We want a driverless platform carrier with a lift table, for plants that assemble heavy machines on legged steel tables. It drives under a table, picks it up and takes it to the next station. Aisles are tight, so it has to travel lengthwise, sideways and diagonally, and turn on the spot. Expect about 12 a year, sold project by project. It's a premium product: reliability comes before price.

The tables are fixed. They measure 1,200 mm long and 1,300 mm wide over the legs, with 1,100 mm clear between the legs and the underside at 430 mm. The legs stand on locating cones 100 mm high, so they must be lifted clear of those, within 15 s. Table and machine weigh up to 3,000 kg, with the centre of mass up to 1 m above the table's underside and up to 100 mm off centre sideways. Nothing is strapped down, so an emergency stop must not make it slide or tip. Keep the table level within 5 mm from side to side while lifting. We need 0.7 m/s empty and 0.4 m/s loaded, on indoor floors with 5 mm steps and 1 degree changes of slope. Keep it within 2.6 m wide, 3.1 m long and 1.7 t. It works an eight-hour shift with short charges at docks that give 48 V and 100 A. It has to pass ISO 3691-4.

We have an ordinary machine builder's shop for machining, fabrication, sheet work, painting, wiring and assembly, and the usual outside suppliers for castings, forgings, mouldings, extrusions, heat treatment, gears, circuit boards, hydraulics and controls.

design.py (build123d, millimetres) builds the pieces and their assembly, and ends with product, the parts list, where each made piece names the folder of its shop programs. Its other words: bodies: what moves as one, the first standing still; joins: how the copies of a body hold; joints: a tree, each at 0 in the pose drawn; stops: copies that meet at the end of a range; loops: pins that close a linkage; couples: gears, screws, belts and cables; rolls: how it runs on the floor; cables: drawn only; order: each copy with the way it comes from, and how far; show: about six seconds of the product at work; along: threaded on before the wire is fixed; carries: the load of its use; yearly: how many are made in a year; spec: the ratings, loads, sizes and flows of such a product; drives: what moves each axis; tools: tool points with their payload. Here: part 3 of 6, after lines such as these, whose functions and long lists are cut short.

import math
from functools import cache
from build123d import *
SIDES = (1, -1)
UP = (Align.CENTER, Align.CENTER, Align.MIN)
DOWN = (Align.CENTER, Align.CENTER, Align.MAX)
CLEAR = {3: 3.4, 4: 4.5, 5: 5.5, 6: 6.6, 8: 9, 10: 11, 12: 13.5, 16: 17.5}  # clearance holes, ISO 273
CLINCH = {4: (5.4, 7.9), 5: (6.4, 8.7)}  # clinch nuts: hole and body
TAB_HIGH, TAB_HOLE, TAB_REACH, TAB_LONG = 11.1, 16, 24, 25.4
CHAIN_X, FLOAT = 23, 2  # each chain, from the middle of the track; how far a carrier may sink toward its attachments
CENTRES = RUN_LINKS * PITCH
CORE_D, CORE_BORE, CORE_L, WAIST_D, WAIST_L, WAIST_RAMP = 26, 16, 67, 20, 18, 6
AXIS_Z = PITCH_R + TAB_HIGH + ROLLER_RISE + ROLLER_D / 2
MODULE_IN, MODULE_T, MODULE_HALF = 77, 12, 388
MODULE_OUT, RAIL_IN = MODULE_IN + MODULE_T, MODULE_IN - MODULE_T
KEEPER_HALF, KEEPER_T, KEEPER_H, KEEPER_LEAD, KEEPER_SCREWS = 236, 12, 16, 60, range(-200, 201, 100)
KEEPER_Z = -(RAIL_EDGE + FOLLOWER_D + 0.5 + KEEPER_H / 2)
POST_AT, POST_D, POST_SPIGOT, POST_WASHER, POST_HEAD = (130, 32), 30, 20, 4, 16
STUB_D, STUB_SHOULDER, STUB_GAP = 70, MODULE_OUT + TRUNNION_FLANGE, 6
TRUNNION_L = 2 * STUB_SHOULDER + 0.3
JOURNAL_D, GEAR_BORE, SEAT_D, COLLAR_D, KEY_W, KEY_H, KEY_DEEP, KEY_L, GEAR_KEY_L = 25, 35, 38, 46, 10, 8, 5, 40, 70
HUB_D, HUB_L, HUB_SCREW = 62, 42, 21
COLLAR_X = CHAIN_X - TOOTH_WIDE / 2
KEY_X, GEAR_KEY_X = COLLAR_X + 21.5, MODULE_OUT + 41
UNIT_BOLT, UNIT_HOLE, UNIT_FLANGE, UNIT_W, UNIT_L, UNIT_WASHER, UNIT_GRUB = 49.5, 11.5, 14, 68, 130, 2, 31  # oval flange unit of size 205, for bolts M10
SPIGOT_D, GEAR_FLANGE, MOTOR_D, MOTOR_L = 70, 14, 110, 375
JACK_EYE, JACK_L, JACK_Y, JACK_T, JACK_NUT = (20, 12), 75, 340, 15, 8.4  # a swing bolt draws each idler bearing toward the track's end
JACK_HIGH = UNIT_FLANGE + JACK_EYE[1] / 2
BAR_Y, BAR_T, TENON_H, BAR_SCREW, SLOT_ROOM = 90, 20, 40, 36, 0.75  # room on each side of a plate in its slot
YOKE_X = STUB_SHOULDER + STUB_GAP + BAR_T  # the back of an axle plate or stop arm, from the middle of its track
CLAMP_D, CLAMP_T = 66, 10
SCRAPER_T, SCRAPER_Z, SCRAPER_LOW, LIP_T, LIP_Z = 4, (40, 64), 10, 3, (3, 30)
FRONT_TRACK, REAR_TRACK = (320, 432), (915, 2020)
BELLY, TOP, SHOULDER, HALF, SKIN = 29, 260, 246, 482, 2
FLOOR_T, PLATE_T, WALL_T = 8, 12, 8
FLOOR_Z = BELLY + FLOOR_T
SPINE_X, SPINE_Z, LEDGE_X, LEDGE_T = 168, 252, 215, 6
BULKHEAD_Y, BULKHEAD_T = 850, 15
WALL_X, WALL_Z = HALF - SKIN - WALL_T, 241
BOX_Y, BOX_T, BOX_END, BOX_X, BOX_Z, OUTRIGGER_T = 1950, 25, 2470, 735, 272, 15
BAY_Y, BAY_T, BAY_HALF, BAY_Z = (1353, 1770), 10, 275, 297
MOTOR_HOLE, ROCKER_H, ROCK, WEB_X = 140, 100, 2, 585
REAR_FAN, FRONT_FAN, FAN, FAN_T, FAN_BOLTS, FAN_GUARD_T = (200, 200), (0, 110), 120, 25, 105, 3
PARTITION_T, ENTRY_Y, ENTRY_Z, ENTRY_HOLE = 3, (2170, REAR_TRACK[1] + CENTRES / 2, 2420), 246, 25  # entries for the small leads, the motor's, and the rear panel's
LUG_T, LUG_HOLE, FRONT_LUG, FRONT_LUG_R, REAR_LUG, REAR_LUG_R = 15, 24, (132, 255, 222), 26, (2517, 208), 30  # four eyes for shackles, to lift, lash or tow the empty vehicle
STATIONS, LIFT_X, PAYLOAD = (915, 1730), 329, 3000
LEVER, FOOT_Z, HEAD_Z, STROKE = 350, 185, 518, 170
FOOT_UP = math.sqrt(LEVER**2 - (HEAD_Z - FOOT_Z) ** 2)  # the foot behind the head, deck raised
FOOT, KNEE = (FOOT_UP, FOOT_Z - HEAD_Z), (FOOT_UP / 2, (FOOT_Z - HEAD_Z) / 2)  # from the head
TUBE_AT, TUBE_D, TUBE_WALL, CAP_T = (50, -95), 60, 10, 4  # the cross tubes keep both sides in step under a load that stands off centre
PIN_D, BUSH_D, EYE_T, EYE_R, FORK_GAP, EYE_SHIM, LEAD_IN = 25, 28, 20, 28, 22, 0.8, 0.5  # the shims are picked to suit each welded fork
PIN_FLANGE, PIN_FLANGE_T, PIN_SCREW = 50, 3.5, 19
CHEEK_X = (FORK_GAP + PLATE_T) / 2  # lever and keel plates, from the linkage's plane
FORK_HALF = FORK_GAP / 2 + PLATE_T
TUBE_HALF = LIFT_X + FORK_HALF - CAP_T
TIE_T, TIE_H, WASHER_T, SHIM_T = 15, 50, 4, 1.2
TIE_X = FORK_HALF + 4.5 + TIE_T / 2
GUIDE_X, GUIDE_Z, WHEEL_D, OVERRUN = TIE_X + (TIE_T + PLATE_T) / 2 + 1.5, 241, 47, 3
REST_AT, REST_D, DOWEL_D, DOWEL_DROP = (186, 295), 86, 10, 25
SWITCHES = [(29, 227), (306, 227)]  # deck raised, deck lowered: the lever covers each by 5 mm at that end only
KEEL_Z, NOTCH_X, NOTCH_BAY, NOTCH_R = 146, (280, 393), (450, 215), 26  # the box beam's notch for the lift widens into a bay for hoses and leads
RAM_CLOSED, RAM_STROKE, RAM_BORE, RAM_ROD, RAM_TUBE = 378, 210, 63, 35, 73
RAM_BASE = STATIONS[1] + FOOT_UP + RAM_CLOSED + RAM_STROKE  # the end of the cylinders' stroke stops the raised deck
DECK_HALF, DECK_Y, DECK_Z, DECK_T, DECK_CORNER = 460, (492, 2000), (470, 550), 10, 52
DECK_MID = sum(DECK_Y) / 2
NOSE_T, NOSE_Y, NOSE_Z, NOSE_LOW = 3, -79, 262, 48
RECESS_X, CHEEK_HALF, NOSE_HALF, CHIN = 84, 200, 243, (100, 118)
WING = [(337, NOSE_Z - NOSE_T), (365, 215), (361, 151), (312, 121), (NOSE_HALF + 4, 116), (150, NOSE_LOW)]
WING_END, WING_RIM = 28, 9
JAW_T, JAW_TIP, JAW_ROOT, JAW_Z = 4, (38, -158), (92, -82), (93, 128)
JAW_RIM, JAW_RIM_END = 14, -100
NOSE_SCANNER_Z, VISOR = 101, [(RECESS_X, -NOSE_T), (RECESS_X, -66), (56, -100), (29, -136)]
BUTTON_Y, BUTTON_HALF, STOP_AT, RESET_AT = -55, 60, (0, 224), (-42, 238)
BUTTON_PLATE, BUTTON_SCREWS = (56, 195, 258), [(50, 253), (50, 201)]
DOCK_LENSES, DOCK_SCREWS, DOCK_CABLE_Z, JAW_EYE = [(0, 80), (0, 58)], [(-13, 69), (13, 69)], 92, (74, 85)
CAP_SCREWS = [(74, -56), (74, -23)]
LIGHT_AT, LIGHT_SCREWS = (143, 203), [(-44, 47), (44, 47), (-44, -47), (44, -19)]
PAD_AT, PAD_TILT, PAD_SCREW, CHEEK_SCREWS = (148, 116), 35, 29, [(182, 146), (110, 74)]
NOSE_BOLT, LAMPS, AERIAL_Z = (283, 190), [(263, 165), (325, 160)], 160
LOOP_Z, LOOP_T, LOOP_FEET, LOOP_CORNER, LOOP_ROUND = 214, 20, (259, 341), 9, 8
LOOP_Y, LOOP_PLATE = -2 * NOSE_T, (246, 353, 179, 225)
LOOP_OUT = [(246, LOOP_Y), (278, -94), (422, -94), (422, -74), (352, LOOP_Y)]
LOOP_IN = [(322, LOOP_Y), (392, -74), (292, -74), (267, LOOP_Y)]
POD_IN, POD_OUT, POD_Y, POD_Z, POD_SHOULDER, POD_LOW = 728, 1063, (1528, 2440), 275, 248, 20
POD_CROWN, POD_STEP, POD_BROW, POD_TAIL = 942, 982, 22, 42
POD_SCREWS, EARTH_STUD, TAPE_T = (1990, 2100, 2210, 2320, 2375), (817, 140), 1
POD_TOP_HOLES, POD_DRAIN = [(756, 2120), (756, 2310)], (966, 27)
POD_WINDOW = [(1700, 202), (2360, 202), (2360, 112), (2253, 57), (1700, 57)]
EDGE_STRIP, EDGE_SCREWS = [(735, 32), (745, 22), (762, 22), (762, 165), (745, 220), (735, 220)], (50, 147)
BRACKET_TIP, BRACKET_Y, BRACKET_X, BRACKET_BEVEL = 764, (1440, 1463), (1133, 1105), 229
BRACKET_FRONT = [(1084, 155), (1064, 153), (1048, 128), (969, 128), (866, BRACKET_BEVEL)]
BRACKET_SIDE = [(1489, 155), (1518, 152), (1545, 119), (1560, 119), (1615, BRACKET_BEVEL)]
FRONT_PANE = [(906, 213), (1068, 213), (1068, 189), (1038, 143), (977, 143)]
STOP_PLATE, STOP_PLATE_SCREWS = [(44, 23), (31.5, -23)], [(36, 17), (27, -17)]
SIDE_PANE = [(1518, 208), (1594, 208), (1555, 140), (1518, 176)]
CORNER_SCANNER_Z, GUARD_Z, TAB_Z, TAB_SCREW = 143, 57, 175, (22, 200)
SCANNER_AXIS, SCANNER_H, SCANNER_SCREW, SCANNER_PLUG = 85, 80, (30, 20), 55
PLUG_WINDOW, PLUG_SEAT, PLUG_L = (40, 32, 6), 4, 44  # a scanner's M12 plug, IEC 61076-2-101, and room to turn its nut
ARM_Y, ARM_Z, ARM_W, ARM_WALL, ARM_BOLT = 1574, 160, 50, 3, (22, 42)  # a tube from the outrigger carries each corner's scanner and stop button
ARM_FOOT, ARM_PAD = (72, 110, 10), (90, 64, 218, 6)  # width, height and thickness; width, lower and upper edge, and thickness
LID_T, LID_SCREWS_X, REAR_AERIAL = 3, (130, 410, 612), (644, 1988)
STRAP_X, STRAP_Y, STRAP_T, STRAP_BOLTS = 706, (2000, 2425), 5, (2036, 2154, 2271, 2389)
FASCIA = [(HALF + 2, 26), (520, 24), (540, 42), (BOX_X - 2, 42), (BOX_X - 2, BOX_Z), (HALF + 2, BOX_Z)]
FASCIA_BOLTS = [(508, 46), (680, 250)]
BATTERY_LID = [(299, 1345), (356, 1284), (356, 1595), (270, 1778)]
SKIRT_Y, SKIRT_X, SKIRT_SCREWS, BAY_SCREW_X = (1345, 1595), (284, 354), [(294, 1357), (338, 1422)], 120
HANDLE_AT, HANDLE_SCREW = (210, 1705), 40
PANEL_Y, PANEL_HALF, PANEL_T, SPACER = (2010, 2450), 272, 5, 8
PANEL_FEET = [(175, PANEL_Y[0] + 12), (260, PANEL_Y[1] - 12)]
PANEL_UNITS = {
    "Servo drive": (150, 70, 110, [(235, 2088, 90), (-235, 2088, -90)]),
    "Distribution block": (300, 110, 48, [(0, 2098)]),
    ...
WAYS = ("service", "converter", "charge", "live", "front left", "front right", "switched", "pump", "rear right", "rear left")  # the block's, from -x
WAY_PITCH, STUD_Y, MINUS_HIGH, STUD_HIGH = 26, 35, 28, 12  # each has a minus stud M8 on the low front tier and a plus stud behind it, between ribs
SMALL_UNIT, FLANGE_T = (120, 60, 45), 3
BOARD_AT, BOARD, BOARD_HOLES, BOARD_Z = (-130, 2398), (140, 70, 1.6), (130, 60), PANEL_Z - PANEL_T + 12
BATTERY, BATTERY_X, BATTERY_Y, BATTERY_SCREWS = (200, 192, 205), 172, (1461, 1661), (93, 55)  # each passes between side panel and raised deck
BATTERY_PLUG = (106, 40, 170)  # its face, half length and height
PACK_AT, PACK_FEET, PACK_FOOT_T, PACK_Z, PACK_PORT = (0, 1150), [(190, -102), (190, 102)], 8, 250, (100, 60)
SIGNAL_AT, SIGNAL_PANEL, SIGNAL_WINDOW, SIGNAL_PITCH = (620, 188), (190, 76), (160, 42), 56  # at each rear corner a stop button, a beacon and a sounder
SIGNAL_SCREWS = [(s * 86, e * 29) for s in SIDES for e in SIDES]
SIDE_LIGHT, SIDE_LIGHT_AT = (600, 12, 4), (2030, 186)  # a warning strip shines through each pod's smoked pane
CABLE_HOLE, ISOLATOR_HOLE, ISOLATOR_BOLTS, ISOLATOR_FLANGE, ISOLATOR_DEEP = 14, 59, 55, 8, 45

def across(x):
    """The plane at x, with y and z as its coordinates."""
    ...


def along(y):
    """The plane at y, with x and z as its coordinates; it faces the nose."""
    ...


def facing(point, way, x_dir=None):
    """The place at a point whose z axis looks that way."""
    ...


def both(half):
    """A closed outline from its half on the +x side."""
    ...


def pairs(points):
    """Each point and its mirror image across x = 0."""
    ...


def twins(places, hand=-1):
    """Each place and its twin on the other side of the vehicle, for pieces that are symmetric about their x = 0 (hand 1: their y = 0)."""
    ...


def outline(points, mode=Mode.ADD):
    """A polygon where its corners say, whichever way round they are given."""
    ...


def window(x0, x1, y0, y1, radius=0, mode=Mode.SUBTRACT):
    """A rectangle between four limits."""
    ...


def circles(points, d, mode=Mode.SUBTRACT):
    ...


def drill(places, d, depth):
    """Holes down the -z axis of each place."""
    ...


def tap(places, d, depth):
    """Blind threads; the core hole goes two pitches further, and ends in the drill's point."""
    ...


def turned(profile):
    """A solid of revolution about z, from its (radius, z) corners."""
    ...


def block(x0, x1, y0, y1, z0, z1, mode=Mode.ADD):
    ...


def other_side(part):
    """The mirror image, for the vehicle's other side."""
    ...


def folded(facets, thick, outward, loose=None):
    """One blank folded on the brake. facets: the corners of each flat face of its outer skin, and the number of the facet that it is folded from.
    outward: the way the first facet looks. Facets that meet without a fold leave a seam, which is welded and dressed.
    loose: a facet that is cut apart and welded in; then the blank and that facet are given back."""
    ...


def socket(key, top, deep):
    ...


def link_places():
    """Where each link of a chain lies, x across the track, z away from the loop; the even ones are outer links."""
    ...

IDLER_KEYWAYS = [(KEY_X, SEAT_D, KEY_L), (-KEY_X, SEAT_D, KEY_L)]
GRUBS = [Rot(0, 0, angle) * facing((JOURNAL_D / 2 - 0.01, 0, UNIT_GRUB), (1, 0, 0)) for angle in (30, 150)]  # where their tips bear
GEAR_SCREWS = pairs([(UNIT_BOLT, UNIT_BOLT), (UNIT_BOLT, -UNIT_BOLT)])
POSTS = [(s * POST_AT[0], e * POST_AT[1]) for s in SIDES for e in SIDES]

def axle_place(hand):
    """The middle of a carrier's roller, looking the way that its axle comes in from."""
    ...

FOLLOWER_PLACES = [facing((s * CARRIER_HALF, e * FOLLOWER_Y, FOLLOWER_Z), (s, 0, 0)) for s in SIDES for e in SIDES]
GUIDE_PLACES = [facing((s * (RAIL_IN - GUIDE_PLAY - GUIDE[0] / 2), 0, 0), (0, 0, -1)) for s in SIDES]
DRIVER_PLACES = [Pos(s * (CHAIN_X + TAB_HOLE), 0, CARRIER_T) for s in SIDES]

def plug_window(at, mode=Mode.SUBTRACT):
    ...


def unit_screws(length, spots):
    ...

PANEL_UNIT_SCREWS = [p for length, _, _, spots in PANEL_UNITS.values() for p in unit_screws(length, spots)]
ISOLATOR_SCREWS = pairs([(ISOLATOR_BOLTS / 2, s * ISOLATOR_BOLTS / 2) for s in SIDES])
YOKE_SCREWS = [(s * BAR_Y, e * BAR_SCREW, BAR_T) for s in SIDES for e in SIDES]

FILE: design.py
def make_wing_rim():
    """Stands on a wing's outer edge; it lies about y = 0."""
    edge = [Vector(x, 0, z) for x, z in WING[:4]]
    half = Vector(0, WING_RIM / 2, 0)
    with BuildPart() as rim:
        add(folded([([a - half, b - half, b + half, a + half], k - 1) for k, (a, b) in enumerate(zip(edge, edge[1:]))], NOSE_T, (1, 0, 0)))
    return rim.part


def make_nose_top():
    x = WING[0][0]
    half = [(x, WING_END), (x, 4), (x - 12, -NOSE_T), (NOSE_HALF + 1, -NOSE_T), (CHEEK_HALF, NOSE_Y), (RECESS_X, NOSE_Y), (RECESS_X, -66), (BUTTON_HALF + 3, -66), (BUTTON_HALF + 3, BUTTON_Y + 7)]
    with BuildPart() as top:
        add(folded([([(*p, NOSE_Z) for p in both(half)], None), *[([(s * x, WING_END, NOSE_Z), (s * x, 4, NOSE_Z), (s * x, 4, 228), (s * x, 7, 233)], 0) for s in SIDES]], NOSE_T, (0, 0, 1)))
        drill([Pos(*p, NOSE_Z) for p in pairs(CAP_SCREWS)], CLINCH[5][0], NOSE_T)
    return top.part


def make_scanner_jaw():
    low = NOSE_LOW - JAW_T
    tip, root = (*JAW_TIP, low), (*JAW_ROOT, low)
    knee = Vector(tip) + (Vector(root) - Vector(tip)) * 0.75
    floor = both([(CHIN[0] + NOSE_HALF - CHEEK_HALF, 0, low), (CHIN[0] + 4, JAW_ROOT[1] + 8, low), root, tip])
    wall = [tip, root, (*JAW_ROOT, JAW_Z[1]), (knee.X, knee.Y, JAW_Z[0] + 5), (*JAW_TIP, JAW_Z[0])]
    with BuildPart() as jaw:
        add(folded([(floor, None), (both([tip, wall[-1]]), 0), (wall, 0), ([(-x, y, z) for x, y, z in wall], 0)], JAW_T, (0, 0, -1)))
        drill([Pos(0, -60, NOSE_LOW)], 14, JAW_T)  # drain
        drill([Location(along(JAW_TIP[1])) * Pos(*p) for p in DOCK_LENSES], 7, JAW_T)
        drill([Location(along(JAW_TIP[1])) * Pos(*p) for p in DOCK_SCREWS], CLEAR[3] + 0.6, JAW_T)
        way = (Vector(root) - Vector(tip)).normalized()
        drill(twins([facing(Vector(*JAW_TIP, JAW_EYE[1]) + way * JAW_EYE[0], (way.Y, -way.X, 0))]), 9, JAW_T)
    return jaw.part


def make_jaw_rim():
    """Welded inside the jaw's walls, flush with its tip; it covers the docking sensor."""
    flare, tip = (JAW_ROOT[0] - JAW_TIP[0]) / (JAW_ROOT[1] - JAW_TIP[1]), JAW_TIP[1] + JAW_T
    inside = lambda y: (JAW_TIP[0] + flare * (y - JAW_TIP[1]) - JAW_T * math.hypot(1, flare), y)
    with BuildPart() as rim:
        with BuildSketch():
            outline(both([inside(tip), inside(JAW_RIM_END)]))
            circles([(0, -NOSE_T - SCANNER_AXIS)], 2 * (-NOSE_T - SCANNER_AXIS - JAW_TIP[1] - JAW_RIM))
        extrude(amount=-NOSE_T)
    return rim.part


def make_scanner_visor():
    with BuildPart() as visor:
        with BuildSketch():
            outline(both(VISOR))
        extrude(amount=NOSE_T)
    return visor.part


def make_button_panel():
    top, x = NOSE_Z + NOSE_T, BUTTON_HALF
    cap = both([(RECESS_X, -12), (RECESS_X, -66), (x + 4, -66), (x + 4, BUTTON_Y + 11), (x, BUTTON_Y + 11), (x, BUTTON_Y)])
    with BuildPart() as panel:
        add(folded([([(*p, top) for p in cap], None), (both([(x, BUTTON_Y, top), (x, BUTTON_Y, 192)]), 0)], NOSE_T, (0, 0, 1)))
        drill([Pos(*p, top) for p in pairs(CAP_SCREWS)], CLEAR[5], NOSE_T)
        drill([Location(along(BUTTON_Y)) * Pos(*STOP_AT)], 22.3, NOSE_T)
        drill([Location(along(BUTTON_Y)) * Pos(*RESET_AT)], 16.2, NOSE_T)
        drill([Location(along(BUTTON_Y)) * Pos(*p) for p in pairs(BUTTON_SCREWS)], 3, NOSE_T)
    return panel.part


def make_button_plate():
    half, low, high = BUTTON_PLATE
    with BuildPart() as plate:
        with BuildSketch():
            window(-half, half, low, high, 2, Mode.ADD)
            circles([STOP_AT], 22.3)
            circles([RESET_AT], 16.2)
            circles(pairs(BUTTON_SCREWS), CLEAR[3])
        extrude(amount=SKIN)
    return plate.part


def make_loop_plate():
    """Lies under a guard loop's feet and the nose's bolt; it stands about y = 0."""
    with BuildPart() as plate:
        with BuildSketch(along(0)):
            window(*LOOP_PLATE, 6, Mode.ADD)
            circles([NOSE_BOLT], CLEAR[8])
            circles([(x, LOOP_Z) for x in LOOP_FEET], CLEAR[4])
        extrude(amount=NOSE_T / 2, both=True)
    return plate.part


def loop_blank():
    with BuildPart() as loop:
        with BuildSketch() as plan:
            outline([*LOOP_OUT, *LOOP_IN])
            fillet([v for v in plan.vertices() if v.Y < -20], LOOP_CORNER)
        extrude(amount=LOOP_T / 2, both=True)
    return loop.part


def make_guard_loop():
    """Shields the aerial and the lamps under it; it lies about z = 0."""
    with BuildPart() as loop:
        add(loop_blank())
        fillet([e for e in loop.edges() if abs(e.center().Z) > LOOP_T / 4 and e.center().Y < LOOP_Y - 1], LOOP_ROUND)
        tap([facing((x, LOOP_Y, 0), (0, 1, 0)) for x in LOOP_FEET], 4, 11)
    return loop.part


# ======== Rear pods and their corner brackets

POD_CORNER = POD_OUT - POD_STEP
POD_CHAMFER = Plane((POD_STEP + POD_CORNER / 2, POD_Y[0] + POD_CORNER / 2, 0), x_dir=(1, 1, 0), z_dir=(1, -1, 0))
CORNER_SCREWS = pairs([(SCANNER_SCREW[0], CORNER_SCANNER_Z - SCANNER_SCREW[1])])
CORNER_CABLES = [(0, CORNER_SCANNER_Z - SCANNER_PLUG), (0, TAB_SCREW[1])]
BEVEL = [(1035, BRACKET_Y[1], POD_SHOULDER), (BRACKET_X[1], 1533, POD_SHOULDER), (BRACKET_X[0], BRACKET_SIDE[0][0], BRACKET_BEVEL), (BRACKET_FRONT[0][0], BRACKET_Y[0], BRACKET_BEVEL)]
CORNER_STOP = facing(sum(map(Vector, BEVEL), Vector()) / 4, (Vector(BEVEL[3]) - Vector(BEVEL[0])).cross(Vector(BEVEL[1]) - Vector(BEVEL[0])), (1, 1, 0))


def make_left_pod():
    (front, rear), inner, s = POD_Y, BOX_X + OUTRIGGER_T + 2, POD_SHOULDER
    a, b, c, d = (POD_IN, front + POD_BROW, POD_Z), (POD_CROWN, front + POD_BROW, POD_Z), (POD_CROWN, rear - POD_BROW, POD_Z), (inner, rear - POD_BROW, POD_Z)
    plan = [(inner, front), (POD_STEP, front), (POD_OUT, front + POD_CORNER), (POD_OUT, rear - POD_TAIL), (POD_OUT - POD_TAIL, rear), (POD_STEP, rear), (inner, rear)]
    e, f, g, h, i, j, k = [(*p, s) for p in plan]
    low = lambda p, z=POD_LOW: (*p[:2], z)
    heel, (bottom, top) = POD_LOW + 18, (EDGE_SCREWS[0] - 14, EDGE_SCREWS[1] + 14)
    tab = [(inner, bottom), (BOX_X, bottom), (BOX_X, top), (inner, top)]  # under the edge strip
    with BuildPart() as pod:
        add(folded([
            ([a, b, c, d, (POD_IN, d[1] - inner + POD_IN, POD_Z)], None),  # top
            ([b, f, j, c], 0),  # slope
            ([f, g, h, i, j], 1),  # shoulder
            ([g, h, low(h, heel), (POD_OUT, POD_WINDOW[3][0] + 27, POD_LOW), low(g)], 2),  # side
            ([f, g, low(g), low(f)], 3),  # front corner
            ([h, i, low(i, heel), low(h, heel)], 3),  # rear corner
            ([a, b, f, e], 0),  # brow
            ([e, f, low(f), low(e), *[(x, front, z) for x, z in tab]], 6),  # front
            ([c, d, k, j], 0),  # rear brow
            ([k, j, (j[0], rear, s - 6), (i[0] - 2, rear, s - 6), (i[0] - 2, rear, heel), low(k, heel)], 8),  # back
        ], SKIN, (0, 0, 1)))
        drill([Pos(BOX_X + OUTRIGGER_T / 2, y, POD_Z) for y in POD_SCREWS], CLEAR[4], SKIN)
        drill([Location(POD_CHAMFER) * Pos(*p) for p in [*CORNER_SCREWS, *pairs([TAB_SCREW])]], CLEAR[5], SKIN)
        drill([Location(POD_CHAMFER) * Pos(*CORNER_CABLES[1])], CABLE_HOLE, SKIN)
        with BuildSketch(POD_CHAMFER):
            plug_window(CORNER_CABLES[0], Mode.ADD)
        extrude(amount=-SKIN, mode=Mode.SUBTRACT)
        drill([Location(along(front)) * Pos(BOX_X + OUTRIGGER_T / 2, z) for z in EDGE_SCREWS], CLEAR[6], SKIN)
        drill([Location(along(front)) * Pos(*p) for p in (EARTH_STUD, POD_DRAIN)], CLEAR[4], SKIN)
        drill([Pos(*p, POD_Z) for p in POD_TOP_HOLES], 6, SKIN)
        with BuildSketch(across(POD_OUT)):
            outline(POD_WINDOW)
        extrude(amount=-SKIN, mode=Mode.SUBTRACT)
    return pod.part


def make_right_pod():
    return other_side(make_left_pod())


ARM_START = BOX_X + OUTRIGGER_T + ARM_FOOT[2]

ARM_L = POD_CHAMFER.origin.X - (SKIN + ARM_PAD[3]) * math.sqrt(2) + ARM_Y - POD_CHAMFER.origin.Y - ARM_START  # along its axis, to the pad


def make_arm_foot():
    with BuildPart() as foot:
        with BuildSketch():
            RectangleRounded(*ARM_FOOT[:2], 4)
            with GridLocations(2 * ARM_BOLT[0], 2 * ARM_BOLT[1], 2, 2):
                Circle(4, mode=Mode.SUBTRACT)
        extrude(amount=ARM_FOOT[2])
    return foot.part


def make_arm_tube():
    """It runs along x from its foot, and is mitred to the pod's corner."""
    with BuildPart() as tube:
        with BuildSketch(across(0)):
            RectangleRounded(ARM_W, ARM_W, 2 * ARM_WALL)
            RectangleRounded(ARM_W - 2 * ARM_WALL, ARM_W - 2 * ARM_WALL, ARM_WALL, mode=Mode.SUBTRACT)
        extrude(amount=ARM_L + ARM_W)
        split(bisect_by=Plane((ARM_L, 0, 0), z_dir=POD_CHAMFER.z_dir), keep=Keep.BOTTOM)
        drill([Pos(ARM_L / 2, 0, ARM_W / 2)], 4, ARM_WALL)  # vent
    return tube.part


def make_arm_pad():
    """The screws of scanner and corner bracket clamp the pod's corner to its face at z = 0."""
    wide, low, high, thick = ARM_PAD
    with BuildPart() as pad:
        with BuildSketch():
            window(-wide / 2, wide / 2, low, high, 4, Mode.ADD)
            circles([*CORNER_SCREWS, *pairs([TAB_SCREW])], CLEAR[5] + 0.5)
            circles(CORNER_CABLES[1:], CABLE_HOLE + 6)
            plug_window(CORNER_CABLES[0])
        extrude(amount=-thick)
    return pad.part


def make_side_light():
    """Its lens lies on z = 0, against the pod's pane."""
    with BuildPart() as strip:
        Box(*SIDE_LIGHT, align=UP)
    return strip.part


def pane(plane, opening, lap):
    """A dark pane that is bonded behind an opening; it stands about its plane."""
    with BuildPart() as sheet:
        with BuildSketch(plane):
            outline(opening)
            offset(amount=lap)
        extrude(amount=SKIN / 2, both=True)
    return sheet.part


def make_pod_pane():
    return pane(across(0), POD_WINDOW, 12)


def make_pane_tape():
    """Lets the long pane grow more than the steel does."""
    with BuildPart() as tape:
        with BuildSketch(across(0)):
            outline(POD_WINDOW)
            offset(amount=10)
            outline(POD_WINDOW, Mode.SUBTRACT)
        extrude(amount=TAPE_T / 2, both=True)
    return tape.part


def make_front_pane():
    return pane(along(0), FRONT_PANE, 6)


def make_side_pane():
    return pane(across(0), SIDE_PANE, 6)


def make_edge_strip():
    with BuildPart() as strip:
        with BuildSketch(along(0)):
            outline(EDGE_STRIP)
            circles([(BOX_X + OUTRIGGER_T / 2, z) for z in EDGE_SCREWS], CLEAR[6])
        extrude(amount=NOSE_T / 2, both=True)
    return strip.part


def bracket_sheets():
    """The left bracket's folded blank, and its flank."""
    s, wall = POD_SHOULDER, POD_Y[0] - 2
    b, c, d, e = BEVEL
    front, side = [(x, BRACKET_Y[0], z) for x, z in BRACKET_FRONT], [(BRACKET_X[0], y, z) for y, z in BRACKET_SIDE]
    tip, fall = Vector(BRACKET_TIP, wall, s), Vector(front[3]) - Vector(front[4])  # the flank's plane passes through these
    level = Vector(front[4]) + fall * ((s - BRACKET_BEVEL) / fall.Z) - tip
    a, heel = tip + level * ((BRACKET_Y[1] - wall) / level.Y), tip + fall * 1.45
    back = (BRACKET_X[1], 1647, s)
    tab = [POD_CHAMFER.from_local_coords((u, z, 0)) for u, z in both([(60, s), (35, s - 25), (35, TAB_Z)])]
    return folded([
        ([tip, a, b, c, back, (tab[0].X, 1688, s), tab[0], tab[-1]], None),  # top
        ([a, b, e, front[4]], 0), ([e, *front], 1),
        ([b, c, d, e], 0), ([e, d, side[0], front[0]], 3),
        ([c, back, side[4], d], 0), ([d, *side], 5),
        ([tip, a, front[4], front[3], heel], 2),  # flank
        (tab, 0),
    ], SKIN, (0, 0, 1), loose=7)


def make_left_bracket_flank():
    with BuildPart() as flank:
        add(bracket_sheets()[1])
    return flank.part


def make_right_bracket_flank():
    return other_side(make_left_bracket_flank())


def make_left_corner_bracket():
    with BuildPart() as bracket:
        add(bracket_sheets()[0])
        with BuildSketch(along(BRACKET_Y[0])):
            outline(FRONT_PANE)
        extrude(amount=-SKIN, mode=Mode.SUBTRACT)
        with BuildSketch(across(BRACKET_X[0])):
            outline(SIDE_PANE)
        extrude(amount=-SKIN, mode=Mode.SUBTRACT)
        drill([CORNER_STOP], 22.3, SKIN)
        drill([CORNER_STOP * Pos(*p) for p in pairs(STOP_PLATE_SCREWS)], 3, SKIN)
        drill([Location(POD_CHAMFER) * Pos(*p, SKIN) for p in pairs([TAB_SCREW])], CLINCH[5][0], SKIN)
        drill([Location(POD_CHAMFER) * Pos(*CORNER_CABLES[1], SKIN)], CABLE_HOLE, SKIN)
    return bracket.part


def make_right_corner_bracket():
    return other_side(make_left_corner_bracket())


def make_stop_plate():
    with BuildPart() as plate:
        with BuildSketch() as face:
            outline(both(STOP_PLATE))
            fillet(face.vertices(), 2)
            circles([(0, 0)], 22.3)
            circles(pairs(STOP_PLATE_SCREWS), CLEAR[3])
        extrude(amount=SKIN)
    return plate.part


def make_scanner_guard():
    """Its back lies on z = 0, y is up, and its shelf stands out under the scanner."""
    half = 54
    shelf = both([(half, GUARD_Z, 0), (half, GUARD_Z, 40), (half + 8, GUARD_Z, 60), (half + 8, GUARD_Z, 105), (30, GUARD_Z, 135)])
    with BuildPart() as guard:
        add(folded([(shelf, None), (both([(half, GUARD_Z, 0), (half, CORNER_SCANNER_Z, 0)]), 0)], NOSE_T, (0, -1, 0)))
        drill([Pos(*p, NOSE_T) for p in CORNER_SCREWS], CLEAR[5], NOSE_T)
        with BuildSketch():
            plug_window(CORNER_CABLES[0], Mode.ADD)
        extrude(amount=NOSE_T, mode=Mode.SUBTRACT)
    return guard.part


# ======== Lids

LID_SCREWS = pairs([(x, y) for x in LID_SCREWS_X for y in (BOX_Y + BOX_T / 2, BOX_END + PLATE_T / 2)])
UNDER_DECK_SCREWS = [(x, y) for x, y in LID_SCREWS if abs(x) < DECK_HALF and y < DECK_Y[1]]  # hexagon heads: a flat spanner reaches them with the deck down
BAY_SCREWS = pairs([(BAY_SCREW_X, y) for y in BAY_Y])
HANDLE_SCREWS = pairs([(HANDLE_AT[0] + s * HANDLE_SCREW, HANDLE_AT[1]) for s in SIDES])


def make_rear_lid():
    front, rear, notch = BOX_Y - 4, BOX_END + PLATE_T + 4, 2030
    with BuildPart() as lid:
        with BuildSketch():
            outline(both([(POD_IN - 2, rear - 40), (POD_IN - 2, front), (NOTCH_X[1] + 4, front), (NOTCH_X[1] + 4, notch), (NOTCH_X[0], notch), (NOTCH_X[0], front)]))
            outline(both([(POD_IN - 2, rear - 40), (POD_IN - 42, rear)]))
            circles(LID_SCREWS, CLEAR[6])
            circles(pairs([(STRAP_X, y) for y in STRAP_BOLTS]), CLEAR[8])
            circles([REAR_AERIAL], 12.5)
        extrude(amount=LID_T)
    return lid.part


def make_lid_strap():
    with BuildPart() as strap:
        with BuildSketch():
            window(-18, 18, *STRAP_Y, 3, Mode.ADD)
            circles([(0, y) for y in STRAP_BOLTS], CLEAR[8])
        extrude(amount=STRAP_T)
    return strap.part


def make_fascia():
    with BuildPart() as plate:
        with BuildSketch(along(0)):
            outline(FASCIA)
            circles(FASCIA_BOLTS, CLEAR[8])
        extrude(amount=SKIN / 2, both=True)
    return plate.part


def make_battery_lid():
    with BuildPart() as lid:
        with BuildSketch():
            outline(both(BATTERY_LID))
            circles([*BAY_SCREWS, *pairs(SKIRT_SCREWS), *HANDLE_SCREWS], CLEAR[5])
        extrude(amount=LID_T)
    return lid.part


def make_bay_skirt():
    """Hangs from the battery lid; it is drawn about its middle, and fits either side."""
    half, middle = (SKIRT_Y[1] - SKIRT_Y[0]) / 2, sum(SKIRT_Y) / 2
    inner, outer = SKIRT_X
    with BuildPart() as skirt:
        add(folded([([(outer, -half, 0), (outer, half, 0), (inner, half, 0), (inner, -half, 0)], None), ([(outer, -half, 0), (outer, half, 0), (outer, half, -78), (outer, -half, -78)], 0)], NOSE_T, (0, 0, 1)))
        drill([Pos(x, s * (y - middle), 0) for x, y in SKIRT_SCREWS for s in SIDES], CLINCH[5][0], NOSE_T)
    return skirt.part


# ======== Electrics, and other units as sold

BOARD_POSTS = [(BOARD_AT[0] + s * BOARD_HOLES[0] / 2, BOARD_AT[1] + e * BOARD_HOLES[1] / 2) for s in SIDES for e in SIDES]


def make_electrical_panel():
    with BuildPart() as panel:
        with BuildSketch():
            window(-PANEL_HALF, PANEL_HALF, *PANEL_Y, 5, Mode.ADD)
            circles(pairs(PANEL_FEET), CLEAR[6])
            circles(PANEL_UNIT_SCREWS, 5)
            circles(BOARD_POSTS, 4.2)
        extrude(amount=PANEL_T)
    return panel.part


def make_output_board():
    with BuildPart() as board:
        with BuildSketch():
            Rectangle(*BOARD[:2])
            with GridLocations(*BOARD_HOLES, 2, 2):
                Circle(1.6, mode=Mode.SUBTRACT)
        extrude(amount=BOARD[2])
    return board.part


def cased(length, wide, high, *_):
    """A unit on two mounting flanges, with cooling ribs behind and its terminals on top."""
    with BuildPart() as unit:
        Box(length, wide, FLANGE_T, align=UP)
        Box(length - 26, wide, high - 10, align=UP)
        Box(length - 34, 16, high, align=UP)
        with Locations((0, wide / 2, 8)):
            with GridLocations(12, 0, (length - 40) // 12, 1):
                Box(5, 10, high, align=UP, mode=Mode.SUBTRACT)
        drill([Pos(*p, FLANGE_T) for p in unit_screws(length, [(0, 0)])], CLEAR[5], FLANGE_T)
    return unit.part


def way_x(way):
    return (WAYS.index(way) - (len(WAYS) - 1) / 2) * WAY_PITCH


def make_distribution_block():
    """Its bolt-down fuses lie under the cover between the tiers."""
    length, wide, high, _ = PANEL_UNITS["Distribution block"]
    half = len(WAYS) * WAY_PITCH / 2
    with BuildPart() as unit:
        Box(length, wide, FLANGE_T, align=UP)
        Box(2 * half, wide, MINUS_HIGH, align=UP)
        block(-half, half, 20 - STUD_Y, wide / 2, 0, high)
        for y, z in ((-STUD_Y, MINUS_HIGH), (STUD_Y, high)):
            with Locations((0, y, z)):
                with GridLocations(WAY_PITCH, 0, len(WAYS), 1):
                    Cylinder(4, STUD_HIGH, align=UP)
                with GridLocations(WAY_PITCH, 0, len(WAYS) - 1, 1):
                    Box(3, wide - 2 * STUD_Y, STUD_HIGH + 2, align=UP)
        drill([Pos(*p, FLANGE_T) for p in unit_screws(length, [(0, 0)])], CLEAR[5], FLANGE_T)
    return unit.part


def make_battery():
    (wide, long, high), (face, half, z) = BATTERY, BATTERY_PLUG
    with BuildPart() as pack:
        Box(wide - 28, long, high, align=UP)
        fillet(pack.edges().filter_by(Axis.Z), 8)
        Box(wide, long - 40, 4, align=UP)
        drill([Pos(s * BATTERY_SCREWS[0], e * BATTERY_SCREWS[1], 4) for s in SIDES for e in SIDES], CLEAR[6], 4)
        block(-face, 0, -half, half, z - 20, z + 20)  # plugs, in and out, for both poles and the management bus
        with BuildSketch(Plane.XY.offset(high)):  # its carrying handle, folded flat
            window(-6, 66, -65, 65, 10, Mode.ADD)
            window(-6, 50, -53, 53)
        extrude(amount=10)
    return pack.part


PACK_COIL = facing((100, 90, PACK_Z - FLOOR_Z + 81), (0, 1, 0))
PACK_GAUGE = facing((*PACK_PORT, PACK_Z - FLOOR_Z), (0, 1, 0))  # port M14 x 1.5, ISO 6149


def make_power_pack():
    """Tank, valve block and motor in a row on two legs; the cables pass under it."""
    z = PACK_Z - FLOOR_Z
    with BuildPart() as pack:
        with BuildSketch(Plane.XY.offset(z - 85)):
            outline([(-250, -45), (-210, -85), (30, -85), (70, -45), (70, 85), (-250, 85)])
        extrude(amount=165)
        block(70, 130, -60, 60, z - 60, z + 60)
        with Locations(facing((130, 0, z), (1, 0, 0))):
            Cylinder(62, 140, align=UP)
        with Locations((-150, 20, z + 80)):
            Cylinder(20, 12, align=UP)  # filler cap
        block(77, 123, -35, 35, z + 60, z + 100)  # directional valve, ISO 4401 size 03
        with Locations(PACK_COIL):
            Cylinder(19, 55, align=DOWN)
        with Locations(*[facing((100, -60, z + dz), (0, -1, 0)) for dz in (-35, 0, 35)]):  # lowering flow regulator, rod-side relief and main relief, sealed
            add(socket(24, 10, 10))
            Cylinder(8, 28, align=UP)
        for s in SIDES:
            block(s * 166, s * 174, -65, 65, 0, z - 40)
            block(s * 166, s * 205, -115, 115, 0, PACK_FOOT_T)
        drill([PACK_GAUGE], 14, 14)
        drill([Pos(x, y, PACK_FOOT_T) for x, y in pairs(PACK_FEET)], CLEAR[8], PACK_FOOT_T)
    return pack.part


def make_pressure_sensor():
    """Its hexagon seats on z = 0."""
    with BuildPart() as sensor:
        add(turned([(0, -11), (7, -11), (7, 0), (10, 0), (10, 42), (6, 42), (6, 54), (0, 54)]))
        add(socket(22, 10, 10))
    return sensor.part


SCANNER_HOLES = [facing((s * SCANNER_SCREW[0], 0, SCANNER_SCREW[1]), (0, 1, 0)) for s in SIDES]
SCANNER_SOCKET = facing((0, PLUG_SEAT, SCANNER_PLUG), (0, 1, 0))


def make_scanner():
    """Its back is y = 0, its foot z = 0; the beam sweeps through the conical window."""
    with BuildPart() as scanner:
        with BuildSketch():
            outline(both([(53, 0), (53, -50), (40, -SCANNER_AXIS - 12)]))
            circles([(0, -SCANNER_AXIS)], 84, Mode.ADD)
        extrude(amount=34)
        block(-53, 53, -28, 0, 0, SCANNER_H)
        with Locations((0, -SCANNER_AXIS, 0)):
            add(turned([(0, 34), (38, 34), (38, 38), (31, 40), (39, 62), (42, 63), (42, SCANNER_H - 2), (40, SCANNER_H), (0, SCANNER_H)]))
        block(-14, 14, -SCANNER_AXIS - 43, -SCANNER_AXIS, 8, 28)  # display
        with Locations(SCANNER_SOCKET):
            add(turned([(0, -PLUG_SEAT), (9, -PLUG_SEAT), (9, -1), (6, -1), (6, 9), (0, 9)]))
        drill(SCANNER_HOLES, 5, 10)
    return scanner.part


def make_scanner_plug():
    """Its knurled nut starts at z = 0."""
    with BuildPart() as plug:
        add(turned([(6, 0), (7.5, 0), (7.5, 14), (6.5, 14), (6.5, 32), (4.5, PLUG_L), (0, PLUG_L), (0, 9), (6, 9)]))
    return plug.part


def make_stop_body():
    """For a 22.3 panel hole; the collar seats on z = 0."""
    with BuildPart() as body:
        add(turned([(0, -44), (10, -44), (10, -13), (11, -13), (11, 0), (14.5, 0), (14.5, 10), (13, 12), (9.1, 12), (9.1, 6), (0, 6)]))
    return body.part


def make_stop_head():
    with BuildPart() as head:
        add(turned([(0, 10), (9, 10), (9, 17), (12, 18), (12, 26), (15, 27), (15, 33), (13, 35), (0, 36)]))
    return head.part


def make_signal_panel():
    with BuildPart() as panel:
        with BuildSketch():
            RectangleRounded(*SIGNAL_PANEL, 6)
            with GridLocations(SIGNAL_PITCH, 0, 3, 1):
                Circle(22.3 / 2, mode=Mode.SUBTRACT)
            circles(SIGNAL_SCREWS, CLEAR[4])
        extrude(amount=NOSE_T)
    return panel.part


def panel_unit(head):
    """A beacon or sounder for a 22.3 panel hole; it seats on z = 0."""
    with BuildPart() as unit:
        add(turned([(0, -35), (10, -35), (10, -13), (11, -13), (11, 0), *head]))
    return unit.part


def make_beacon():
    return panel_unit([(22, 0), (22, 8), (20, 8), (18, 26), (13, 32), (0, 34)])


def make_sounder():
    return panel_unit([(22, 0), (22, 14), (20, 16), (5, 16), (5, 11), (0, 11)])


def make_reset_button():
    with BuildPart() as button:
        add(turned([(0, -35), (7, -35), (7, -14), (8, -14), (8, 0), (11, 0), (11, 14), (10, 14), (10, 24), (8, 26), (0, 26)]))
    return button.part


def wall_unit():
    """The flange and body of a unit in the rear wall."""
    with BuildPart() as unit:
        with BuildSketch():
            RectangleRounded(72, 72, 8)
            circles(ISOLATOR_SCREWS, CLEAR[5])
        extrude(amount=ISOLATOR_FLANGE)
        Cylinder(ISOLATOR_HOLE / 2 - 1, ISOLATOR_DEEP, align=DOWN)
    return unit.part


def make_isolator():
    with BuildPart() as switch:
        add(wall_unit())
        Cylinder(24, 16, align=UP)
        block(-23, 23, -6, 6, 16, 30)
    return switch.part


def make_service_socket():
    """With its cap shut."""
    with BuildPart() as inlet:
        add(wall_unit())
        Cylinder(27, 24, align=UP)
        block(-8, 8, 20, 34, ISOLATOR_FLANGE, 22)
    return inlet.part


def make_aerial(high=47):
    with BuildPart() as aerial:
        add(turned([(0, -12), (6, -12), (6, 0), (13, 0), (13, 14), (11.5, 16), (10, high - 3), (8, high), (0, high)]))
    return aerial.part


def make_docking_sensor():
    """Its face lies against z = 0, with two lenses that look through the jaw."""
    with BuildPart() as sensor:
        with BuildSketch():
            window(-19, 19, 53, 87, 3, Mode.ADD)
        extrude(amount=-22)
        with Locations(*DOCK_LENSES):
            Cylinder(3, 3, align=UP)
        drill([Pos(*p) for p in DOCK_SCREWS], 3, 8)
    return sensor.part


LIGHT_HOLES = sorted({*pairs(LIGHT_SCREWS)})


def make_signal_light():
    """Its lens lies against z = 0."""
    with BuildPart() as light:
        with BuildSketch():
            window(-50, 50, -53, 53, 3, Mode.ADD)
        extrude(amount=-10)
        drill([Pos(*p) for p in LIGHT_HOLES], 3, 8)
    return light.part


def make_marker_lamp():
    with BuildPart() as lamp:
        with BuildSketch():
            RectangleRounded(32, 13, 2)
        extrude(amount=4)
    return lamp.part


def make_charge_base():
    with BuildPart() as base:
        with BuildSketch():
            RectangleRounded(70, 42, 8)
            circles(pairs([(PAD_SCREW, 0)]), CLEAR[4])
        extrude(amount=5)
        Cylinder(7.8, 12, align=DOWN)
    return base.part


def make_charge_pad():
    with BuildPart() as pad:
        with BuildSketch(Plane.XY.offset(5)):
            outline(both([(18, -16), (23, -10), (23, 10), (18, 16)]))
        extrude(amount=5)
        drill([Pos(x, 0, 10) for x in (-14, 0, 14)], 5, 1)
    return pad.part


def proximity_switch(d, long):
    """Its sensing face is z = 0."""
    with BuildPart() as switch:
        add(turned([(0, 0), (d / 2, 0), (d / 2, long - 8), (d / 2 - 2, long - 8), (d / 2 - 2, long), (0, long)]))
    return switch.part


def make_fan():
    with BuildPart() as fan:
        with BuildSketch():
            RectangleRounded(FAN, FAN, 6)
            Circle(FAN / 2 - 3, mode=Mode.SUBTRACT)
            Circle(21)
            with PolarLocations(38, 7):
                Rectangle(42, 10, rotation=15)
            with GridLocations(FAN_BOLTS, FAN_BOLTS, 2, 2):
                Circle(CLEAR[4] / 2, mode=Mode.SUBTRACT)
        extrude(amount=FAN_T)
    return fan.part


def make_fan_guard():
    with BuildPart() as guard:
        with BuildSketch():
            RectangleRounded(FAN, FAN, 6)
            for r in range(FAN // 2 - 3, 12, -9):
                Circle(r, mode=Mode.SUBTRACT)
                Circle(r - 7)
            for angle in (45, -45):
                Rectangle(FAN, 3, rotation=angle)
            with GridLocations(FAN_BOLTS, FAN_BOLTS, 2, 2):
                Circle(CLEAR[4] / 2, mode=Mode.SUBTRACT)
        extrude(amount=FAN_GUARD_T)
    return guard.part


def make_grommet(grip, hole=CABLE_HOLE, bore=7):
    """Its flange seats on z = 0, and its bead catches behind a wall of that thickness."""
    r = hole / 2
    with BuildPart() as grommet:
        add(turned([(bore / 2, 1.5), (r + 2, 1.5), (r + 2, 0), (r, 0), (r, -grip), (r + 0.6, -grip), (r - 1, -grip - 2.5), (bore / 2, -grip - 2.5)]))
    return grommet.part


HANDLE_HOLES = [facing((s * HANDLE_SCREW, 0, 0), (0, 0, -1)) for s in SIDES]


def make_lid_handle():
    with BuildPart() as handle:
        with BuildSketch():
            RectangleRounded(100, 92, 6)
            RectangleRounded(64, 70, 4, mode=Mode.SUBTRACT)
        extrude(amount=14)
        drill(HANDLE_HOLES, 5, 10)
    return handle.part


# ======== Where the copies lie

# Name, side, the middle of the track, which end is driven, the hand of the rollers. On the floor the rollers' axles form a diamond, so all four tracks push round the middle in a turn.
MODULES = [("front left", 1, FRONT_TRACK, -1, -1), ("front right", -1, FRONT_TRACK, 1, 1), ("rear left", 1, REAR_TRACK, 1, 1), ("rear right", -1, REAR_TRACK, 1, -1)]


def module_places(side, middle, end, hand):
    """The places of one module's copies, by piece. Its gearmotor is on the inner side, and on its plates the inner of two copies comes first."""
    home = Pos(side * middle[0], middle[1], AXIS_Z)
    at = lambda x, y, z, way, x_dir=None: home * facing((x, y, z), way, x_dir)
    drive, idler, out, faces = end * CENTRES / 2, -end * CENTRES / 2, (side, 0, 0), (-side, side)
    hubs = [at(s * COLLAR_X, y, 0, (s, 0, 0), (0, 0, 1)) for y in (drive, idler) for s in SIDES]
    shafts = [at(0, y, 0, out, (0, 0, 1)) for y in (drive, idler)]
    units = [at(s * MODULE_OUT, y, 0, (s, 0, 0), (0, 1, 0)) for s, y in ((side, drive), (-side, idler), (side, idler))]
    rails = lambda y: [at(s * (RAIL_IN + MODULE_T / 2), y, 0, (0, 0, s * end), (s, 0, 0)) for s in faces]
    eyes = [at(s * (MODULE_OUT + UNIT_FLANGE), idler - end * UNIT_BOLT, 0, (s, 0, 0), (0, -end, 0)) for s in faces]
    washers = [unit * Pos(s * UNIT_BOLT, 0, UNIT_FLANGE) for unit, s in zip([units[0], *units], (1, -1, end, end))]
    forks = [at(s * (MODULE_OUT + JACK_HIGH), -end * (JACK_Y + JACK_T), 0, (0, -end, 0), (0, 0, 1)) for s in faces]
    motor = at(-side * MODULE_OUT, drive, 0, (-side, 0, 0), (0, 0, 1))
    keepers = [at(s * MODULE_IN, 0, KEEPER_Z, (-s, 0, 0), (0, -s, 0)) for s in faces]
    posts = [at(s * MODULE_OUT, y, z, (s, 0, 0)) for s in faces for y, z in POSTS]
    scrapers = [at(0, s * MODULE_HALF, -AXIS_Z, (0, s, 0), (-s, 0, 0)) for s in SIDES]
    carriers = [home * link * Pos(0, 0, TAB_HIGH) for link in link_places()[::2]]
    rollers = [carrier * axle_place(hand) for carrier in carriers]
    races = [roller * facing((0, 0, s * CORE_L / 2), (0, 0, s)) for roller in rollers for s in SIDES]
    return {
        "Module plate": [home * Pos(s * (MODULE_IN + MODULE_T / 2), 0, 0) * Rot(0, 0, 90 - 90 * end) for s in faces],
        "Jack block": [at(s * MODULE_OUT, -end * JACK_Y, 0, (0, -end, 0), (s, 0, 0)) for s in faces],
        "Jack screw": eyes,
        "Jack washer": forks,
        "Jack nut": [fork * Pos(0, 0, UNIT_WASHER + k * JACK_NUT) for k in range(2) for fork in forks],
        "Keeper": keepers,
        "Keeper screw": [keeper * facing((x, 0, -MODULE_T), (0, 0, -1)) for keeper in keepers for x in KEEPER_SCREWS],
        "Track rail": rails(0),
        "End rail": rails(idler),
        "Pivot sleeve": [at(0, 0, 0, out)],
        "Sleeve bush": [at(s * MODULE_OUT, 0, 0, (s, 0, 0)) for s in faces],
        "Module post": [at(0, y, z, out) for y, z in POSTS],
        "Post washer": posts,
        "Post screw": [post * Pos(0, 0, POST_WASHER) for post in posts],
        "Drive shaft": shafts[:1],
        "Idler shaft": shafts[1:],
        "Sprocket": hubs,
        "Sprocket set screw": [hub * facing((SEAT_D / 2 - KEY_DEEP + KEY_H + 8, 0, HUB_SCREW), (1, 0, 0)) for hub in hubs],
        "Key": [shaft * Pos(d / 2 - KEY_DEEP, 0, z) for shaft in shafts for z, d, _ in IDLER_KEYWAYS],
        "Gearbox key": [shafts[0] * Pos(GEAR_BORE / 2 - KEY_DEEP, 0, -GEAR_KEY_X)],
        "Bearing housing": units,
        "Bearing inner ring": units,
        "Bearing grub screw": [unit * grub * Pos(0, 0, 6) for unit in units for grub in GRUBS],
        "Bearing washer": washers,
        "Bearing screw": [washer * Pos(0, 0, UNIT_WASHER) for washer in washers[:2]],
        "Take-up bolt": [washer * Pos(0, 0, UNIT_WASHER) for washer in washers[2:]],
        "Jack bolt": [eye * Pos(0, 0, JACK_EYE[1]) for eye in eyes],
        "Gearmotor": [motor],
        "Gearmotor output": [motor],
        "Gearmotor screw": [motor * Pos(x, y, GEAR_FLANGE) for x, y in GEAR_SCREWS],
        "Track chain": [home * Pos(s * CHAIN_X, 0, 0) * Rot(0, 0, 90 + 90 * s) for s in SIDES],
        "Right carrier": carriers if hand > 0 else [],
        "Left carrier": carriers if hand < 0 else [],
        "Cam follower": [carrier * stud for carrier in carriers for stud in FOLLOWER_PLACES],
        "Side follower": [carrier * stud for carrier in carriers for stud in GUIDE_PLACES],
        "Carrier screw": [carrier * head for carrier in carriers for head in DRIVER_PLACES],
        "Roller core": rollers,
        "Roller tread": rollers,
        "Roller outer ring": races,
        "Roller washer": races,
        "Roller axle": rollers,
        "Scraper": scrapers,
        "Scraper lip": [scraper * Pos(0, 0, SCRAPER_T) for scraper in scrapers],
        "Scraper screw": [scraper * Pos(x, z, SCRAPER_T) for scraper in scrapers for x, z in pairs([(MODULE_IN + MODULE_T / 2, z) for z in SCRAPER_Z])],
    }


PLACES = {}  # by piece, in the order of the copies' numbers


def put(places):
    """Adds places to the list of each piece, and gives back the names of these copies, by piece."""
    names = {}
    for piece, spots in places.items():
        known = PLACES.setdefault(piece, [])
        names[piece] = [f"{piece}-{len(known) + k + 1}" for k in range(len(spots))]
        known += spots
    return names


TRACKS = {name: put(module_places(*rest)) for name, *rest in MODULES}

HOME, ABOUT, OVER = Location(), Rot(0, 0, 180), Rot(0, 180, 0)  # as drawn, turned about, turned over
BARS_Y = [FRONT_TRACK[1] + e * BAR_Y for e in (-1, 1)]
LINKAGES = [(s, y) for y in STATIONS for s in SIDES]


def on_top(points, z):
    return [Pos(x, y, z) for x, y in points]


def on_sides(x, points):
    """Places on both sides of the vehicle that look outward, from their y and z."""
    return twins([facing((x, y, z), (1, 0, 0), (0, 1, 0)) for y, z in points], 1)


def on_front(y, points):
    return [Location(along(y)) * Pos(*p) for p in points]


def behind(places, depth):
    """Places on the back of a wall, looking the other way."""
    return [at * Pos(0, 0, -depth) * OVER for at in places]


def pinned(places, shimmed=False):
    """A pin through each fork, its flange toward the place's z; the flange's screws; and the bush of the eye between, with a shim on each side."""
    return {
        "Pivot pin": [at * Pos(0, 0, FORK_HALF) for at in places],
        "Pin screw": [at * Pos(s * PIN_SCREW, 0, FORK_HALF + PIN_FLANGE_T) for at in places for s in SIDES],
        "Eye bush": [at * Pos(0, 0, -EYE_T / 2) for at in places],
        "Eye shim": [at * facing((0, 0, s * EYE_T / 2), (0, 0, s)) for at in places for s in SIDES if shimmed],
    }


def on_axles(track, x):
    """Places on a pair of stub axles that look outward, x from the middle of their tracks; their own y is up."""
    return twins([facing((track[0] + x, track[1], AXIS_Z), (1, 0, 0), (0, 1, 0))])


FRAME = put({
    "Middle floor": [Pos(0, 0, BELLY)],
    "Box beam": [Pos(0, BOX_Y, 0)],
    "Rear floor": [Pos(0, 0, BELLY)],
    "Keel": [Pos(s * (LIFT_X + e * CHEEK_X), 0, 0) for s in SIDES for e in SIDES],
    "Guide plate": [Pos(s * (LIFT_X + GUIDE_X), y, 0) for s, y in LINKAGES],
    "Bay wall": [Pos(0, y, 0) for y in BAY_Y],
    "Bulkhead": [Pos(0, BULKHEAD_Y, 0)],
    "Side wall": [Pos(s * (WALL_X + WALL_T / 2), 0, 0) for s in SIDES],
    "Rear wall": [Pos(0, BOX_END, 0)],
    "Outrigger": [Pos(s * (BOX_X + OUTRIGGER_T / 2), 0, 0) for s in SIDES],
    "Axle web": [Pos(s * WEB_X, 0, 0) for s in SIDES],
    "Rear stub axle": on_axles(REAR_TRACK, -STUB_SHOULDER),
    "Stop arm": on_axles(REAR_TRACK, -YOKE_X),
    "Partition": [Pos(s * (NOTCH_X[0] - PARTITION_T / 2), 0, 0) for s in SIDES],
    "Lid ledge": [Pos(0, 0, BOX_Z - WALL_T / 2) * turn for turn in (HOME, OVER)],
    "Front floor": [Pos(0, 0, BELLY)],
    "Spine plate": [Pos(s * (SPINE_X + PLATE_T / 2), 0, 0) for s in SIDES],
    "Front lug": [Pos(0, FRONT_LUG[1], 0) * turn for turn in (HOME, ABOUT)],
    "Pivot plate": [Pos(0, y + e * CHEEK_X - PLATE_T / 2, 0) for y in BARS_Y for e in (-1, 1)],
    "Front plate": [Pos(0, SKIN, 0)],
    "Spine top": [Pos(0, 0, SPINE_Z)],
})

ROCKER = put({
    "Rocker bar": [Pos(0, y, AXIS_Z) for y in BARS_Y],
    "Axle plate": on_axles(FRONT_TRACK, -YOKE_X),
    "Front stub axle": on_axles(FRONT_TRACK, -STUB_SHOULDER),
    "Axle plate screw": [at * Pos(*p) for at in on_axles(FRONT_TRACK, -YOKE_X) for p in YOKE_SCREWS],
})
ROCKER_PINS = put(pinned([facing((0, y, AXIS_Z), (0, y - FRONT_TRACK[1], 0), (1, 0, 0)) for y in BARS_Y], True))
MOUNTS = {}
for name, side, track, *_ in MODULES:
    end = on_axles(track, TRUNNION_L - STUB_SHOULDER)[side < 0]
    MOUNTS[name] = put({"Module clamp": [end], "Module screw": [end * Pos(0, 0, CLAMP_T)]})


def axis_at(side, y, z, way):
    """The middle of a fork of the lift, looking outward (way 1) or inward."""
    return facing((side * LIFT_X, y, z), (side * way, 0, 0), (0, 0, 1))


LEVERS = [put({
    "Lever tube": [Pos(0, y + TUBE_AT[0], HEAD_Z + TUBE_AT[1])],
    "Lever": [Pos(s * (LIFT_X + e * CHEEK_X), y, HEAD_Z) for e in (-1, 1) for s in SIDES],
    "Tube cap": on_sides(TUBE_HALF, [(y + TUBE_AT[0], HEAD_Z + TUBE_AT[1])]),
}) for y in STATIONS]
LINK_ANGLE = math.degrees(math.atan2(HEAD_Z - FOOT_Z, FOOT_UP))
LINKS = put({"Lift link": [Pos(s * LIFT_X, y, FOOT_Z) * Rot(LINK_ANGLE, 0, 0) for s, y in LINKAGES]})
LINK_PINS = put(pinned([axis_at(s, y, FOOT_Z, -1) for s, y in LINKAGES], True))
KNEE_PINS = put(pinned([axis_at(s, y + KNEE[0], HEAD_Z + KNEE[1], -1) for s, y in LINKAGES], True))
HEAD_PINS = put(pinned([axis_at(s, y, HEAD_Z, -1) for s, y in LINKAGES]))
RAM_PINS = put({**pinned([axis_at(s, RAM_BASE, FOOT_Z, 1) for s in SIDES]), "Eye bush": []})
RAM_PLACES = [facing((s * LIFT_X, RAM_BASE, FOOT_Z), (0, -1, 0), (1, 0, 0)) for s in SIDES]
RAMS = put({"Cylinder barrel": RAM_PLACES, "Cylinder rod": [at * Pos(0, 0, RAM_STROKE) for at in RAM_PLACES]})


def tie_places(side):
    """Two tie bars join the feet of one side; a bushed roller on each foot's pin runs in its guide slot."""
    feet = [axis_at(side, y + FOOT_UP, FOOT_Z, 1) for y in STATIONS]
    stack = lambda *offsets: [foot * Pos(0, 0, z) for z in offsets for foot in feet]
    wheel = GUIDE_X - PLATE_T / 2
    return {
        "Tie bar": [Pos(side * (LIFT_X + e * TIE_X), STATIONS[0] + FOOT_UP, FOOT_Z) for e in (-1, 1)],
        "Tie bush": stack(-TIE_X - TIE_T / 2, TIE_X - TIE_T / 2),
        "Thrust washer": stack(-FORK_HALF - WASHER_T - 0.25, FORK_HALF + 0.25),
        "Foot pin": behind(feet, TIE_X + TIE_T / 2 + 0.2),
        "Shim": stack(wheel - SHIM_T - 0.1, wheel + PLATE_T + 0.1),
        "Guide roller": stack(wheel),
        "Roller bush": stack(wheel),
        "Circlip": stack(wheel + PLATE_T + SHIM_T + 0.3),
    }


TIES = [put(tie_places(s)) for s in SIDES]
REST_X, GUIDE_OUT = LIFT_X + GUIDE_X - PLATE_T, LIFT_X + GUIDE_X + PLATE_T / 2
PADS = twins([facing((REST_X - PLATE_T / 2, y + REST_AT[0], REST_AT[1]), (1, 0, 0), (0, 0, -1)) for y in STATIONS], 1)
RESTS = put({
    "Rest pad": PADS,
    "Rest pad screw": [pad * Pos(0, 0, 2 * PLATE_T) for pad in PADS],
    "Rest pad dowel": [pad * Pos(DOWEL_DROP, 0) for pad in PADS],
    "End switch": [facing((LIFT_X + FORK_HALF + 2, STATIONS[0] + y, z), (1, 0, 0)) for y, z in SWITCHES],
    "Thin nut": [facing((GUIDE_OUT, STATIONS[0] + y, z), (1, 0, 0)) for y, z in SWITCHES],
})

DECK_ENDS = [Pos(0, DECK_MID, 0) * turn for turn in (HOME, ABOUT)]
DECK_TOP = DECK_Z[1] + DECK_T
